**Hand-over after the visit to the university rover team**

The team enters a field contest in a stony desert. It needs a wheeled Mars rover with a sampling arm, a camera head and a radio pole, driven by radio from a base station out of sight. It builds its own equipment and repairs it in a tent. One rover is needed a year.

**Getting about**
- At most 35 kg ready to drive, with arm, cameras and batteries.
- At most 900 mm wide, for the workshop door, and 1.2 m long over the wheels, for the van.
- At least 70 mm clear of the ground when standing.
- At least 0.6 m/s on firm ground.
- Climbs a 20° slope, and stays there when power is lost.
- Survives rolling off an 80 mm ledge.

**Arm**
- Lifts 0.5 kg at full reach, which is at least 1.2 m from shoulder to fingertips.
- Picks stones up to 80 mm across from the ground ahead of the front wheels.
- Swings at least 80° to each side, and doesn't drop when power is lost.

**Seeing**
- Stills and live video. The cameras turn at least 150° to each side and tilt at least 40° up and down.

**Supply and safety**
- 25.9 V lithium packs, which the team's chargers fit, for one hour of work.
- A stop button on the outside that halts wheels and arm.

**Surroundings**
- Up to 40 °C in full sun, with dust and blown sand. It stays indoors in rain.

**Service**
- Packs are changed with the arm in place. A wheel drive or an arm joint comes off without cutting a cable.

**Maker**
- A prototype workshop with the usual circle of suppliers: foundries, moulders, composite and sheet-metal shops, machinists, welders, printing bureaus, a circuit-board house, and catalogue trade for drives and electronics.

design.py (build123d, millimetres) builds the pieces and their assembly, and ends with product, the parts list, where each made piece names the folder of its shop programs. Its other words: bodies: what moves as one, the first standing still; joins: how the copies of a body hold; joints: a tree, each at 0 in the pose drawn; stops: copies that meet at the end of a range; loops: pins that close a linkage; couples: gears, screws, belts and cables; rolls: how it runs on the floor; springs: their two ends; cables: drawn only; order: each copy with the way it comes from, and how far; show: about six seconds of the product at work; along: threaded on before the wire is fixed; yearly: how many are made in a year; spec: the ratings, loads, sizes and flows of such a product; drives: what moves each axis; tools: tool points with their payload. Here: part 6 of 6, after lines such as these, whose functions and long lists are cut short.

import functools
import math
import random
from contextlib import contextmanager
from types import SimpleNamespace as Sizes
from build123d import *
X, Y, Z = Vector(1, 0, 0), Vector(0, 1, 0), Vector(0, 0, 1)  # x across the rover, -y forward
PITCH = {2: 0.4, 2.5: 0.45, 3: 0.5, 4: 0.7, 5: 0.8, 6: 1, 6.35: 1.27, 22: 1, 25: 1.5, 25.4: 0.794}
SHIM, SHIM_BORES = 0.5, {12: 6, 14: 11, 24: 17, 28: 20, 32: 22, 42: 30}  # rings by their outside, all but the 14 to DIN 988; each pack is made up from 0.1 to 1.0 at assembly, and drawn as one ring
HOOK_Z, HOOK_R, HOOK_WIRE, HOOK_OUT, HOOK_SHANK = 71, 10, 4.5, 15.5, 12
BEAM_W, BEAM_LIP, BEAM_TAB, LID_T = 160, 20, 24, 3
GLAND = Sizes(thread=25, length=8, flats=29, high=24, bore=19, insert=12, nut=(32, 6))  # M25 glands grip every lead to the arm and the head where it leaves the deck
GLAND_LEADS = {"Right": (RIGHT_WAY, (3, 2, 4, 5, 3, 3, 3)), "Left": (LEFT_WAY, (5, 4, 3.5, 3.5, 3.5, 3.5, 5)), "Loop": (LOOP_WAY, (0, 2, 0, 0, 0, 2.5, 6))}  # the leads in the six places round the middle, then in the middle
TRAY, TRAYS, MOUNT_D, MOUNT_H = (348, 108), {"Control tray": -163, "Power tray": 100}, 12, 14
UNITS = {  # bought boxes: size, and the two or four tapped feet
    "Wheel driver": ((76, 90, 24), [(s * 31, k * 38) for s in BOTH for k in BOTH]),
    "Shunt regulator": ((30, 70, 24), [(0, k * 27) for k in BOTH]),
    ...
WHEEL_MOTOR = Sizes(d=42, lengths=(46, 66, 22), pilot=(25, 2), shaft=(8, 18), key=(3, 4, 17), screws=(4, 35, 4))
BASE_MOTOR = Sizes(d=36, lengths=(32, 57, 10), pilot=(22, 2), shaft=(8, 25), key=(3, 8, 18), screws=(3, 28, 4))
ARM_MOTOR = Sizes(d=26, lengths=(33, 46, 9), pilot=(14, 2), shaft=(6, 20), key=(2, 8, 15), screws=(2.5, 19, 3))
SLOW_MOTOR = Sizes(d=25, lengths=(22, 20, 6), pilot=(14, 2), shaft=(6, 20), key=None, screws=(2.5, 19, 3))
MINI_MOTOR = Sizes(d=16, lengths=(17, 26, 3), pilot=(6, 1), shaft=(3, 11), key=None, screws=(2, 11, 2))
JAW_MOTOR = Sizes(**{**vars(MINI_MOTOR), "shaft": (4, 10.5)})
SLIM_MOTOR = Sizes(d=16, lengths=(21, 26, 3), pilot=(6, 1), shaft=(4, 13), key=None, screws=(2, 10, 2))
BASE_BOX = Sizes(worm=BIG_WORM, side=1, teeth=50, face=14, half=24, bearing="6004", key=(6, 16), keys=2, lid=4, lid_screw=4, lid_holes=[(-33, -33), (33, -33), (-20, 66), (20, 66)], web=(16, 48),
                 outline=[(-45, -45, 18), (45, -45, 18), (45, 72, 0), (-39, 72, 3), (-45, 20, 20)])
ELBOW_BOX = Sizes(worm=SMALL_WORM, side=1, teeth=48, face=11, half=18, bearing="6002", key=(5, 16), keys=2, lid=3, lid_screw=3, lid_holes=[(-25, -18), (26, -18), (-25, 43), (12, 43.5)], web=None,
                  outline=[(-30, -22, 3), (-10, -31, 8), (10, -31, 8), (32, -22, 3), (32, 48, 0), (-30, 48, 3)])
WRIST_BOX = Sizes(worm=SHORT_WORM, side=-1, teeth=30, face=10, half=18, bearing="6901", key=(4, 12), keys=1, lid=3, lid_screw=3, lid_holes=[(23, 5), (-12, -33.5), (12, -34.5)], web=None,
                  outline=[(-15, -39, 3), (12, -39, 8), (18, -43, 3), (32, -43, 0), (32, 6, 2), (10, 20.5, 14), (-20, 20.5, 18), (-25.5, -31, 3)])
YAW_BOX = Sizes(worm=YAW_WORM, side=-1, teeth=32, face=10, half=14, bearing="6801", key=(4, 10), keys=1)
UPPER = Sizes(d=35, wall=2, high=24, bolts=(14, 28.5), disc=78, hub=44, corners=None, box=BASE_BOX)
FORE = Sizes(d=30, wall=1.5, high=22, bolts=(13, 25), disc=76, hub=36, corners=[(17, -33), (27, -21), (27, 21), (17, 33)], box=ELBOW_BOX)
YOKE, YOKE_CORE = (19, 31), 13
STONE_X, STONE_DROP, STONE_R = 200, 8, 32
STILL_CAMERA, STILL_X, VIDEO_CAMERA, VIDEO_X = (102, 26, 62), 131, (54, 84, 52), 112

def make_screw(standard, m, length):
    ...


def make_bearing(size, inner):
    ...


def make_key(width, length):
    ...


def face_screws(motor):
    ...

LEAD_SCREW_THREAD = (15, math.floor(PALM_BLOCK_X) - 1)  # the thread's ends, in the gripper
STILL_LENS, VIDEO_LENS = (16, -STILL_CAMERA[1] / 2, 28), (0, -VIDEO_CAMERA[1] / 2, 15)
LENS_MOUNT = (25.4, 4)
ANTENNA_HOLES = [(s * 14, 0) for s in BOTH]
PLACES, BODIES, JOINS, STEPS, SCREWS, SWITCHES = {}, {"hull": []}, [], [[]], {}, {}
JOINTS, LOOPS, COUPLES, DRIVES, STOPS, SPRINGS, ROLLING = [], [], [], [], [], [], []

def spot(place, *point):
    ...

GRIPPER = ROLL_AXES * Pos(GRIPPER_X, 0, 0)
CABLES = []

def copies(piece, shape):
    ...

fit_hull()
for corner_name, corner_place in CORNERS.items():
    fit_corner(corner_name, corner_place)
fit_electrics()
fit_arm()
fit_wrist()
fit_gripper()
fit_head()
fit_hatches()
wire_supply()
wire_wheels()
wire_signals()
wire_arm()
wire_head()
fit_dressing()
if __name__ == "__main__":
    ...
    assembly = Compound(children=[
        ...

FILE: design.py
        *copies("Bearing 6004 outer", make_bearing("6004", False)),  # Bearing 6004 outer
        *copies("Bearing 6201 inner", make_bearing("6201", True)),  # Bearing 6201 inner
        *copies("Bearing 6201 outer", make_bearing("6201", False)),  # Bearing 6201 outer
        *copies("Bearing 6801 inner", make_bearing("6801", True)),  # Bearing 6801 inner
        *copies("Bearing 6801 outer", make_bearing("6801", False)),  # Bearing 6801 outer
        *copies("Bearing 6901 inner", make_bearing("6901", True)),  # Bearing 6901 inner
        *copies("Bearing 6901 outer", make_bearing("6901", False)),  # Bearing 6901 outer
        *copies("Bearing 708 inner", make_bearing("708", True)),  # Bearing 708 inner
        *copies("Bearing 708 outer", make_bearing("708", False)),  # Bearing 708 outer
        *copies("Bearing 7001 inner", make_bearing("7001", True)),  # Bearing 7001 inner
        *copies("Bearing 7001 outer", make_bearing("7001", False)),  # Bearing 7001 outer
        *copies("Bearing 7004 inner", make_bearing("7004", True)),  # Bearing 7004 inner
        *copies("Bearing 7004 outer", make_bearing("7004", False)),  # Bearing 7004 outer
        *copies("Button screw M2.5x8", make_screw("ISO7380", 2.5, 8)),  # Button screw M2.5x8
        *copies("Button screw M3x4", make_screw("ISO7380", 3, 4)),  # Button screw M3x4
        *copies("Button screw M3x6", make_screw("ISO7380", 3, 6)),  # Button screw M3x6
        *copies("Button screw M3x8", make_screw("ISO7380", 3, 8)),  # Button screw M3x8
        *copies("Button screw M3x12", make_screw("ISO7380", 3, 12)),  # Button screw M3x12
        *copies("Button screw M3x20", make_screw("ISO7380", 3, 20)),  # Button screw M3x20
        *copies("Button screw M4x6", make_screw("ISO7380", 4, 6)),  # Button screw M4x6
        *copies("Button screw M4x8", make_screw("ISO7380", 4, 8)),  # Button screw M4x8
        *copies("Button screw M4x10", make_screw("ISO7380", 4, 10)),  # Button screw M4x10
        *copies("Button screw M4x12", make_screw("ISO7380", 4, 12)),  # Button screw M4x12
        *copies("Button screw M5x8", make_screw("ISO7380", 5, 8)),  # Button screw M5x8
        *copies("Button screw M5x12", make_screw("ISO7380", 5, 12)),  # Button screw M5x12
        *copies("Button screw M5x14", make_screw("ISO7380", 5, 14)),  # Button screw M5x14
        *copies("Button screw M6x12", make_screw("ISO7380", 6, 12)),  # Button screw M6x12
        *copies("Cap screw M2x6", make_screw("ISO4762", 2, 6)),  # Cap screw M2x6
        *copies("Cap screw M2x8", make_screw("ISO4762", 2, 8)),  # Cap screw M2x8
        *copies("Cap screw M2.5x8", make_screw("ISO4762", 2.5, 8)),  # Cap screw M2.5x8
        *copies("Cap screw M2.5x10", make_screw("ISO4762", 2.5, 10)),  # Cap screw M2.5x10
        *copies("Cap screw M3x10", make_screw("ISO4762", 3, 10)),  # Cap screw M3x10
        *copies("Cap screw M3x12", make_screw("ISO4762", 3, 12)),  # Cap screw M3x12
        *copies("Cap screw M3x30", make_screw("ISO4762", 3, 30)),  # Cap screw M3x30
        *copies("Cap screw M4x8", make_screw("ISO4762", 4, 8)),  # Cap screw M4x8
        *copies("Cap screw M4x10", make_screw("ISO4762", 4, 10)),  # Cap screw M4x10
        *copies("Cap screw M4x12", make_screw("ISO4762", 4, 12)),  # Cap screw M4x12
        *copies("Cap screw M4x14", make_screw("ISO4762", 4, 14)),  # Cap screw M4x14
        *copies("Cap screw M4x20", make_screw("ISO4762", 4, 20)),  # Cap screw M4x20
        *copies("Cap screw M4x40", make_screw("ISO4762", 4, 40)),  # Cap screw M4x40
        *copies("Cap screw M4x50", make_screw("ISO4762", 4, 50)),  # Cap screw M4x50
        *copies("Cap screw M5x16", make_screw("ISO4762", 5, 16)),  # Cap screw M5x16
        *copies("Cap screw M5x20", make_screw("ISO4762", 5, 20)),  # Cap screw M5x20
        *copies("Cap screw M6x18", make_screw("ISO4762", 6, 18)),  # Cap screw M6x18
        *copies("Cap screw M6x20", make_screw("ISO4762", 6, 20)),  # Cap screw M6x20
        *copies("Countersunk screw M3x8", make_screw("ISO10642", 3, 8)),  # Countersunk screw M3x8
        *copies("Countersunk screw M3x10", make_screw("ISO10642", 3, 10)),  # Countersunk screw M3x10
        *copies("Countersunk screw M4x10", make_screw("ISO10642", 4, 10)),  # Countersunk screw M4x10
        *copies("Countersunk screw M4x12", make_screw("ISO10642", 4, 12)),  # Countersunk screw M4x12
        *copies("Countersunk screw M5x14", make_screw("ISO10642", 5, 14)),  # Countersunk screw M5x14
        *copies("Key 4x10", make_key(4, 10)),  # Key 4x10
        *copies("Key 4x12", make_key(4, 12)),  # Key 4x12
        *copies("Key 4x20", make_key(4, 20)),  # Key 4x20
        *copies("Key 5x16", make_key(5, 16)),  # Key 5x16
        *copies("Key 6x16", make_key(6, 16)),  # Key 6x16
        *copies("Set screw M3x3", make_screw("ISO4026", 3, 3)),  # Set screw M3x3
        *copies("Set screw M3x4", make_screw("ISO4026", 3, 4)),  # Set screw M3x4
        *copies("Set screw M4x5", make_screw("ISO4026", 4, 5)),  # Set screw M4x5
        *copies("Set screw M4x6", make_screw("ISO4026", 4, 6)),  # Set screw M4x6
        *copies("Set screw M4x8", make_screw("ISO4026", 4, 8)),  # Set screw M4x8
        *copies("Set screw M5x5", make_screw("ISO4026", 5, 5)),  # Set screw M5x5
    ])

ALUMINIUM, SHEET_ALUMINIUM, MILD_STEEL, SHAFT_STEEL, STAINLESS = "aluminium 6061-T6", "aluminium 5052-H32", "mild steel S235", "steel C45", "stainless steel 303"
BRONZE, BRASS, ACETAL, ACRYLIC = "phosphor bronze", "brass C360", "acetal (POM)", "acrylic"
SILVER, ZINC, WHITE, PALE, STONE_GREY = "aluminium", "zinc steel", "#e2e2e0 paint", "#bdbdba paint", "#aaa9a2 paint"
SATIN, GREY, DARK, BLACK = "#c9c9c9 anodised", "#8e8f92 anodised", "#55585c anodised", "#1d1f21 anodised"
PIPE, PIPE_PAINT, BLACK_PLASTIC, CLEAR_PLASTIC, RUBBER = "#c4c5c4 plastic", "#c4c5c4 paint", "#17181a plastic", "clear", "black rubber"

MADE = {  # material and finish
    "Bay": (SHEET_ALUMINIUM, WHITE),
    "Mid bulkhead": (ALUMINIUM, WHITE),
    "End bulkhead": (ALUMINIUM, WHITE),
    "Beam": (SHEET_ALUMINIUM, WHITE),
    "Nose": (SHEET_ALUMINIUM, WHITE),
    "End cover": (SHEET_ALUMINIUM, SILVER),
    "Floor plate": (SHEET_ALUMINIUM, SILVER),
    "Corner seal": ("foam", RUBBER),
    "Front lid": (SHEET_ALUMINIUM, WHITE),
    "Rear lid": (SHEET_ALUMINIUM, WHITE),
    "Deck": (SHEET_ALUMINIUM, SILVER),
    "Rail": (ALUMINIUM, SILVER),
    "Hatch": (SHEET_ALUMINIUM, SILVER),
    "Battery frame": ("foam", RUBBER),
    "Battery pad": ("foam", RUBBER),
    "Control tray": (SHEET_ALUMINIUM, SILVER),
    "Power tray": (SHEET_ALUMINIUM, SILVER),
    "Motor board": ("FR4", "green plastic"),
    "Stop fork": (ALUMINIUM, WHITE),
    "Pivot bar": (MILD_STEEL, ZINC),
    "Wishbone leg": (MILD_STEEL, ZINC),
    "Wishbone brace": (MILD_STEEL, ZINC),
    "Wishbone eye": (MILD_STEEL, ZINC),
    "Clevis": (ALUMINIUM, SILVER),
    "Carrier": (ALUMINIUM, PALE),
    "Bearing housing": (ALUMINIUM, SILVER),
    "Motor plate": (ALUMINIUM, SILVER),
    "Axle": (SHAFT_STEEL, "steel"),
    "Axle spacer": (STAINLESS, "stainless steel"),
    "Seal sleeve": (STAINLESS, "stainless steel"),
    "Hub": (ALUMINIUM, SILVER),
    "Motor tube": (ALUMINIUM, PIPE_PAINT),
    "Tube socket": ("PVC", PIPE),
    "Tube cap": (ALUMINIUM, PALE),
    "Base case": (ALUMINIUM, BLACK),
    "Yaw base": (ALUMINIUM, BLACK),
    "Shoulder cover": (ALUMINIUM, GREY),
    "Motor flange": (ALUMINIUM, BLACK),
    "Base worm": (SHAFT_STEEL, "steel"),
    "Base shaft": (STAINLESS, "stainless steel"),
    "Base plate": (ALUMINIUM, BLACK),
    "End washer 20": (STAINLESS, "stainless steel"),
    "Shoulder foot": (ALUMINIUM, BLACK),
    "Shoulder clamp": (ALUMINIUM, BLACK),
    "Upper tube": (ALUMINIUM, SATIN),
    "Clamp ring": (ALUMINIUM, BLACK),
    "Elbow sleeve": (ALUMINIUM, BLACK),
    "Elbow case": (ALUMINIUM, BLACK),
    "Elbow cover": (ALUMINIUM, DARK),
    "Elbow worm": (SHAFT_STEEL, "steel"),
    "Elbow shaft": (STAINLESS, "stainless steel"),
    "Elbow plate": (ALUMINIUM, BLACK),
    "End washer 15": (STAINLESS, "stainless steel"),
    "Forearm clamp": (ALUMINIUM, BLACK),
    "Forearm tube": (ALUMINIUM, SATIN),
    "Wrist sleeve": (ALUMINIUM, DARK),
    "Wrist case": (ALUMINIUM, GREY),
    "Wrist cover": (ALUMINIUM, GREY),
    "Wrist worm": (SHAFT_STEEL, "steel"),
    "Wrist shaft": (SHAFT_STEEL, "steel"),
    "Cheek": (ALUMINIUM, STONE_GREY),
    "Yaw hood": ("PA12", "#aaa9a2 plastic"),
    "Yaw case": (ACETAL, "#55585c plastic"),
    "Yaw lid": (ALUMINIUM, DARK),
    "Yaw worm": (SHAFT_STEEL, "steel"),
    "Yaw disc": (STAINLESS, "stainless steel"),
    "Yaw shaft": ("aluminium 7075-T6", SILVER),
    "Roll mount": ("PA12", "#aaa9a2 plastic"),
    "Roll barrel": (ALUMINIUM, DARK),
    "Spindle": (SHAFT_STEEL, "steel"),
    "Stalk foot": (ALUMINIUM, BLACK),
    "Stalk": (SHEET_ALUMINIUM, BLACK),
    "Coupling": (BRASS, "brass"),
    "Coupling bush": (BRASS, "brass"),
    "Saddle": ("copper", "copper"),
    "Lead screw": (STAINLESS, "stainless steel"),
    "Jaw nut": (ACETAL, "white plastic"),
    "Back plate": (ACRYLIC, CLEAR_PLASTIC),
    "Palm": (ACRYLIC, CLEAR_PLASTIC),
    "Palm block": (ACRYLIC, CLEAR_PLASTIC),
    "Drive link": (ACRYLIC, CLEAR_PLASTIC),
    "Guide link": (ACRYLIC, CLEAR_PLASTIC),
    "Pivot sleeve": (STAINLESS, "stainless steel"),
    "Finger plate": (ACRYLIC, CLEAR_PLASTIC),
    "Finger": ("PA12", BLACK_PLASTIC),
    "Finger pad": ("rubber", RUBBER),
    "Post foot": (ALUMINIUM, SILVER),
    "Post": (ALUMINIUM, "#4a4844 anodised"),
    "Pan block": (ALUMINIUM, SILVER),
    "Pan plate": (ALUMINIUM, SILVER),
    "Drum": (ALUMINIUM, SATIN),
    "Drum core": (ACETAL, "white plastic"),
    "Drum cap": (ALUMINIUM, SILVER),
    "Tilt shaft": (STAINLESS, "stainless steel"),
    "Tilt gear": (BRASS, "brass"),
    "Tilt pinion": (BRASS, "brass"),
    "Camera arm": (ALUMINIUM, BLACK),
    "Antenna bracket": (SHEET_ALUMINIUM, WHITE),
    "Pole foot": (ALUMINIUM, BLACK),
    "Pole": (ALUMINIUM, BLACK),
    "Pole top": (ALUMINIUM, BLACK),
}


def thread(male, d, start, end):
    return {"male": male, "d": d, "pitch": PITCH[d], "from": list(start), "to": list(end)}


def tapped(d, points, z0, z1):
    return [thread(False, d, (x, y, z0), (x, y, z1)) for x, y in points]


def bought(name, finish, grams, material=None, **more):
    return {"bought": name, "finish": finish, "grams": grams, **({"material": material} if material else {}), **more}


def motor_unit(piece, name, motor, grams):
    m = motor.screws[0]
    return {piece: bought(name, "steel", grams, threads=tapped(m, face_screws(motor), 0, -2 * m)), piece + " shaft": bought(name, "steel", round(0.006 * motor.shaft[0] ** 2 * (motor.shaft[1] + 8), 1))}


def box_unit(piece, name, finish, grams):
    return {piece: bought(name, finish, grams, threads=tapped(4, UNITS[piece][1], 0, 8))}


WHEEL_UNIT, STILL_UNIT = "12 inch pram wheel with inner tube and tyre 50-203", "compact still camera 5 V 2 W with zoom lens, fed and worked by USB"
WRIST_UNIT, GLAND_UNIT = "bar video camera 12 V 1 W in foil wrap", "cable gland M25 with a slit insert for several leads"
PLUG_UNITS = {"Lead": ("M8 plug and socket with screw ring, 8 poles, 30 V 1.5 A, IP67", BLACK_PLASTIC, 6), "Sensor": ("M8 plug and socket with screw ring, 3 poles, 3 A, IP67", BLACK_PLASTIC, 5),
              "Power": ("SP13 plug and socket with screw ring, 7 poles, 5 A, IP68", BLACK_PLASTIC, 12), "Wheel": ("XT30 plug and socket, 2 poles, 15 A", "#d9b21c plastic", 1)}
BOUGHT = {
    "Wheel rim": bought(WHEEL_UNIT, "#b4b6ba paint", 420, "PA6-GF30"),
    "Inner tube": bought(WHEEL_UNIT, RUBBER, 90, "rubber"),
    "Tyre": bought(WHEEL_UNIT, "#4a4643 rubber", 390, "rubber"),
    "Lacing": bought("polypropylene cord 3 mm", "#2f55a8 plastic", 14, "cord", flexible=True),
    "Spring strand": bought("catheter tube 7.5 x 2, 70 Shore A, wound twice and knotted into a tension spring", "#c8893a rubber", 38, "rubber NR"),
    "Eye screw": bought("eye bolt M5 x 12", ZINC, 9, threads=[thread(True, 5, (0, 0, 0), (0, 0, -HOOK_SHANK))]),
    "Lock nut M5": bought("DIN 985 lock nut M5", "stainless steel", 1.2, threads=tapped(5, [(0, 0)], 0, 5)),
    "Stop ring": bought("rubber buffer ring 14 x 22 x 12", RUBBER, 3, "rubber NR"),
    "Pivot bush": bought("flanged bronze bush 6 x 8 x 7", "bronze", 2, "sintered bronze"),
    "Eye bush": bought("bronze bush 6 x 8 x 11", "bronze", 2, "sintered bronze"),
    **{piece: bought(f"ISO 7379 shoulder screw 6 x {length} M5", "stainless steel", grams, threads=[thread(True, 5, (0, 0, -length), (0, 0, -length - 9.5))])
       for piece, length, grams in (("Pivot screw", 8, 6), ("Clevis screw", 16, 8))},
    "Shaft seal": bought("lip seal 17 x 24 x 3", RUBBER, 3, "rubber NBR"),
    **{piece: bought(f"slit rubber grommet {size}", RUBBER, 0.8, "rubber EPDM") for piece, size in (("Tube grommet", "14 x 3"), ("Lid grommet", "20 x 3"), ("Deck grommet", "22 x 1.5"), ("Wall grommet", "44 x 1.5"))},
    "Gland": bought(GLAND_UNIT, BLACK_PLASTIC, 12, "PA6", threads=[thread(True, GLAND.thread, (0, 0, 0), (0, 0, -GLAND.length))]),
    **{f"{name} gland insert": bought(GLAND_UNIT, RUBBER, 3, "rubber NBR") for name in GLAND_LEADS},
    "Gland nut": bought("lock nut M25 x 1.5", BLACK_PLASTIC, 3, "PA6", threads=tapped(GLAND.thread, [(0, 0)], 0, GLAND.nut[1])),
    "Lead boot": bought("rubber lead boot 3.5 x 6", RUBBER, 0.3, "rubber EPDM"),
    "Battery": bought("lithium polymer battery pack 25.9 V 10 Ah with protection module and thermistor", "#24407a plastic", 1750),
    "Rubber mount": bought("rubber mount 12 x 14, M4 both ends", RUBBER, 5, "rubber NR", threads=tapped(4, [(0, 0)], 0, 5) + tapped(4, [(0, 0)], MOUNT_H, MOUNT_H - 5)),
    "Stop button": bought("latching emergency stop operator 22 mm", "#c0281e plastic", 30, threads=[thread(True, 22, (0, 0, 0), (0, 0, -LID_T - 9))]),
    "Main switch": bought("key of a battery isolator, for a 22 mm hole", BLACK_PLASTIC, 25, threads=[thread(True, 22, (0, 0, 0), (0, 0, -LID_T - 9))]),
    "Stop button contacts": bought("switch contact block 24 V 6 A, two normally closed contacts", BLACK_PLASTIC, 40, threads=tapped(22, [(0, 0)], -LID_T, -LID_T - 10)),
    "Main switch contacts": bought("battery isolator switch 32 V 50 A", BLACK_PLASTIC, 45, threads=tapped(22, [(0, 0)], -LID_T, -LID_T - 10)),
    **box_unit("Wheel driver", "dual motor driver 24 V 2 x 25 A with encoder inputs, and an enable input that also feeds its two brake outputs", BLACK, 150),
    **box_unit("Shunt regulator", "shunt regulator 32 V 50 W with dump resistor", SILVER, 70),
    **box_unit("Wrist yaw driver", "motor driver 24 V 2 A with current limit, serial bus, and inputs for encoder and home switch", BLACK, 50),
    **box_unit("Computer", "single-board computer 5 V 10 W in finned case, with compass and satellite receiver", SILVER, 420),
    **box_unit("Data radio", "data radio modem 12 V 4 W", DARK, 170),
    **box_unit("Video transmitter", "video transmitter 12 V 6 W", DARK, 150),
    **box_unit("Video switch", "three-way video switch 12 V 1 W with serial select input", DARK, 60),
    **box_unit("Converter", "adjustable DC-DC converter 24 V to 5 V or 12 V, 5 A, with input fuse", SILVER, 90),
    **box_unit("Contactor", "contactor 50 A with 24 V coil", BLACK_PLASTIC, 200),
    **box_unit("Fuse block", "fuse block with 40 A and 5 A fuses and battery monitor", BLACK_PLASTIC, 80),
    **box_unit("Branch fuses", "blade fuse box 60 A with return bus, fuses 2 x 15 A and 3 x 5 A", BLACK_PLASTIC, 90),
    **box_unit("Return bar", "terminal bar 100 A", BLACK_PLASTIC, 60),
    **motor_unit("Wheel motor", "DC motor 42 mm 24 V 60 W, geared 126:1, 9 N m at 45 rpm, with encoder and spring-applied brake 24 V 0.1 N m", WHEEL_MOTOR, 770),
    **motor_unit("Yaw motor", "DC motor 36 mm 24 V 30 W, geared 41:1, 1.6 N m at 125 rpm, with encoder", BASE_MOTOR, 380),
    **motor_unit("Shoulder motor", "DC motor 36 mm 24 V 45 W, geared 61:1, 3.5 N m at 84 rpm, with encoder", BASE_MOTOR, 410),
    **motor_unit("Elbow motor", "DC motor 26 mm 24 V 20 W, geared 66:1, 1.1 N m at 120 rpm, with encoder", ARM_MOTOR, 190),
    **motor_unit("Wrist motor", "DC motor 26 mm 24 V 20 W, geared 44:1, 0.72 N m at 180 rpm, with encoder", ARM_MOTOR, 190),
    **motor_unit("Slow motor", "DC motor 25 mm 24 V 3 W, geared 730:1, 1.2 N m at 8 rpm, with encoder", SLOW_MOTOR, 90),
    **motor_unit("Jaw motor", "DC motor 16 mm 24 V 5 W, geared 64:1, 0.15 N m at 190 rpm, with encoder", JAW_MOTOR, 48),
    **motor_unit("Tilt motor", "DC motor 16 mm 24 V 5 W, geared 231:1, 0.4 N m at 50 rpm, with encoder", MINI_MOTOR, 50),
    **motor_unit("Wrist yaw motor", "DC motor 16 mm 24 V 8 W, geared 66:1, 0.25 N m at 150 rpm, with encoder", SLIM_MOTOR, 55),
    "Angle sensor": bought("contactless potentiometer 5 V", "#2b2c2e plastic", 8),
    "Sensor magnet": bought("diametrally magnetised NdFeB magnet 6 x 3", "chrome", 0.6),
    "Home switch": bought("Hall switch 5 V with push-pull output, 4 x 12", BLACK_PLASTIC, 1),
    "Home magnet": {"bought": "MAGNET 3x3"},
    "Pan magnet": bought("radially magnetised bonded NdFeB half ring 17 x 21 x 5", "#3a3a3c plastic", 1.8),
    **{f"{kind} {half}": bought(*unit) for kind, unit in PLUG_UNITS.items() for half in ("plug", "socket")},
    "Camera plug": bought("camera plug with USB and video leads", BLACK_PLASTIC, 2),
    "Cable clip": bought("rubber-lined P-clip 8 mm, M4", RUBBER, 4),
    "Lead clip": bought("rubber-lined P-clip 3 mm, M4", RUBBER, 2),
    **{piece: {"bought": f"stock worm wheel with hobbed throat, module {box.worm.module}, {box.teeth} teeth, CuSn12Ni, {bore}", "finish": "bronze", "material": BRONZE}
       for piece, box, bore in (("Base wheel", BASE_BOX, "keyed bore 20"), ("Elbow wheel", ELBOW_BOX, "bored to order 15 and 28"), ("Wrist wheel", WRIST_BOX, "keyed bore 12"), ("Yaw wheel", YAW_BOX, "keyed bore 12"))},
    "Tolerance ring": bought("tolerance ring 26 x 28 x 10, torque limiter that slips at 35 N m", "steel", 2.7, "stainless spring steel 301", flexible=True),
    "Circlip 32": bought("DIN 472 circlip 32 x 1.2", "blackened steel", 2.2, "spring steel", flexible=True),
    "E-clip 5": {"bought": "DIN6799 5"},
    **{f"Tube plug {link.d}": bought(f"ribbed tube plug {link.d} x {link.wall}", BLACK_PLASTIC, 3, "LDPE", flexible=True) for link in (UPPER, FORE)},
    "Hose clip": bought("worm-drive hose clip 25-40", "stainless steel", 18),
    "Wrist camera": bought(WRIST_UNIT, "gold", 60),
    "Wrist camera cap": bought(WRIST_UNIT, "#3a3d44 plastic", 4),
    "Still camera": bought(STILL_UNIT, BLACK_PLASTIC, 150, threads=tapped(6.35, [(0, 0)], 0, 7)),
    "Still lens": bought(STILL_UNIT, "#a39873 paint", 25),
    "Video camera": bought("C-mount video camera 12 V 2 W", "#686d72 paint", 200, threads=tapped(6.35, [(0, 0)], 0, 7) + tapped(6.35, [(0, 0)], VIDEO_CAMERA[2], VIDEO_CAMERA[2] - 7)
                           + [thread(False, LENS_MOUNT[0], VIDEO_LENS, Vector(VIDEO_LENS) + Y * LENS_MOUNT[1])]),
    "Video lens": bought("C-mount zoom lens 5-50 mm", BLACK_PLASTIC, 70, threads=[thread(True, LENS_MOUNT[0], (0, 0, 0), (0, 0, -LENS_MOUNT[1]))]),
    "Thumb screw": bought("tripod thumb screw 1/4-20", "#b9a57c plastic", 12, threads=[thread(True, 6.35, (0, 0, 0), (0, 0, -11))]),
    **{piece: bought(name, "stainless steel", 4, threads=[thread(True, 6.35, (0, 0, 0), (0, 0, -length))])
       for piece, name, length in (("Tripod bolt", "hexagon head screw 1/4-20 x 5/16", 8), ("Tripod screw", "button head screw 1/4-20 x 1/2", 12.7))},
    "Antenna": bought("satellite positioning antenna 5 V", "#3b3d42 plastic", 45, threads=tapped(3, ANTENNA_HOLES, 0, 6)),
    "Whip antenna": bought("dual-band whip antenna with two ports", BLACK_PLASTIC, 35),
    **{piece: bought("cable tie 3.5 mm", BLACK_PLASTIC, 1, "PA6", flexible=True) for piece in ("Upper tie", "Sleeve tie", "Plug tie")},
    **{piece: bought("cable tie 3.5 mm", "white plastic", 1, "PA6", flexible=True) for piece in ("Lead tie", "Forearm tie", "Bundle tie", "Post tie")},
    "Stalk tape": bought("insulating tape 19 mm", BLACK_PLASTIC, 0.3, "PVC", flexible=True),
    "Stalk wrap": bought("insulating tape 19 mm", "white plastic", 0.4, "PVC", flexible=True),
    "Blanket": bought("gold rescue blanket, aluminised PET film", "gold", 60, "PET", flexible=True),
    **{piece: bought("adhesive tape 40 mm", "#d6c27c plastic", 0.8, "PET", flexible=True) for piece in ("Short tape", "Long tape")},
    "Stone": bought("sandstone sample", "#b08f76 paint", 300, "stone", prop=True),
    **{piece: {"bought": name} for piece, name in (("Clinch nut M4", "CLINCH M4"), ("Standoff M3", "STANDOFF M3x8"), ("Insert M3", "INSERT M3x6"), ("Lock nut M4", "ISO10511 M4"), ("Washer M4", "ISO7089 M4"))},
    **{piece: {"bought": name, "finish": "brass"} for piece, name in (("Brass bolt M4", "ISO4017 M4x50"), ("Brass nut M4", "ISO4032 M4"), ("Brass washer M4", "ISO7089 M4"))},
    "Wide washer M4": bought("wide washer 4.3 x 14 x 1", "stainless steel", 1),
    "Wide washer M5": bought("wide washer 5.3 x 18 x 1.2", "stainless steel", 2),
    **{piece: {"bought": f"DIN 6885 parallel key {piece[4:]}", "finish": "steel", "material": SHAFT_STEEL} for piece in PLACES if piece.startswith("Key ")},
    **{piece: {"bought": f"BEARING {piece.split()[1]}"} for piece in PLACES if piece.startswith("Bearing 6")},
    **{piece: {"bought": f"angular contact ball bearing {piece.split()[1]}, 25 degrees", "finish": "steel", "material": "bearing steel 100Cr6"} for piece in PLACES if piece.startswith("Bearing 7")},
    **{f"Shim {d}": {"bought": f"{'DIN 988 ' * (d != 14)}shim ring {bore} x {d}", "finish": "steel", "material": "spring steel"} for d, bore in SHIM_BORES.items()},
    **{piece: {"bought": f"ISO2338 {piece[6:]}"} for piece in PLACES if piece.startswith("Dowel ")},
    **{piece: {"bought": f"{standard} M{m}x{length}", "finish": "stainless steel"} for piece, (standard, m, length) in SCREWS.items()},
}
MADE_THREADS = {"Lead screw": [thread(True, 6, (0, 0, LEAD_SCREW_THREAD[1]), (0, 0, LEAD_SCREW_THREAD[0]))], "Jaw nut": [thread(False, 6, (-YOKE[0] / 2, 0, 0), (YOKE[0] / 2, 0, 0))]}

product = {
    "name": "Student Mars rover with sampling arm",
    "yearly": 1,
    "pieces": {**{piece: {"folder": piece.lower().replace(" ", "_"), "material": material, "finish": finish, **({"threads": MADE_THREADS[piece]} if piece in MADE_THREADS else {})}
                  for piece, (material, finish) in MADE.items()}, **BOUGHT},
    "bodies": BODIES,
    "joins": JOINS,
    "joints": JOINTS,
    "stops": STOPS,
    "loops": LOOPS,
    "couples": COUPLES,
    "springs": SPRINGS,
    "drives": DRIVES,
    "rolls": {"along": [0, -1, 0], "wheels": ROLLING},
    "tools": [{"on": "Palm-1", "at": spot(GRIPPER, STONE_X, 0, 0), "payload_kg": 0.5}],
    "cables": CABLES,
    "order": STEPS[0],
    "show": [
        {"move": {"roll": 300, "camera pan": 40, "camera tilt": 15}, "seconds": 1.5},
        {"move": {"arm yaw": 10, "shoulder": 40, "elbow": 36, "wrist pitch": -8, "wrist yaw": -20, "camera pan": 10}, "seconds": 1.5},
        {"move": {"jaws": 8}, "seconds": 0.7},
        {"move": {"jaws": 0}, "seconds": 0.7},
        {"move": {"arm yaw": -30, "shoulder": 0, "elbow": 40, "wrist pitch": -30, "wrist yaw": 0, "wrist roll": -95, "camera pan": -100, "camera tilt": -20}, "seconds": 1.8},
    ],
    "spec": {"grams": 35000, "volts": 25.9, "run_hours": 1},
}
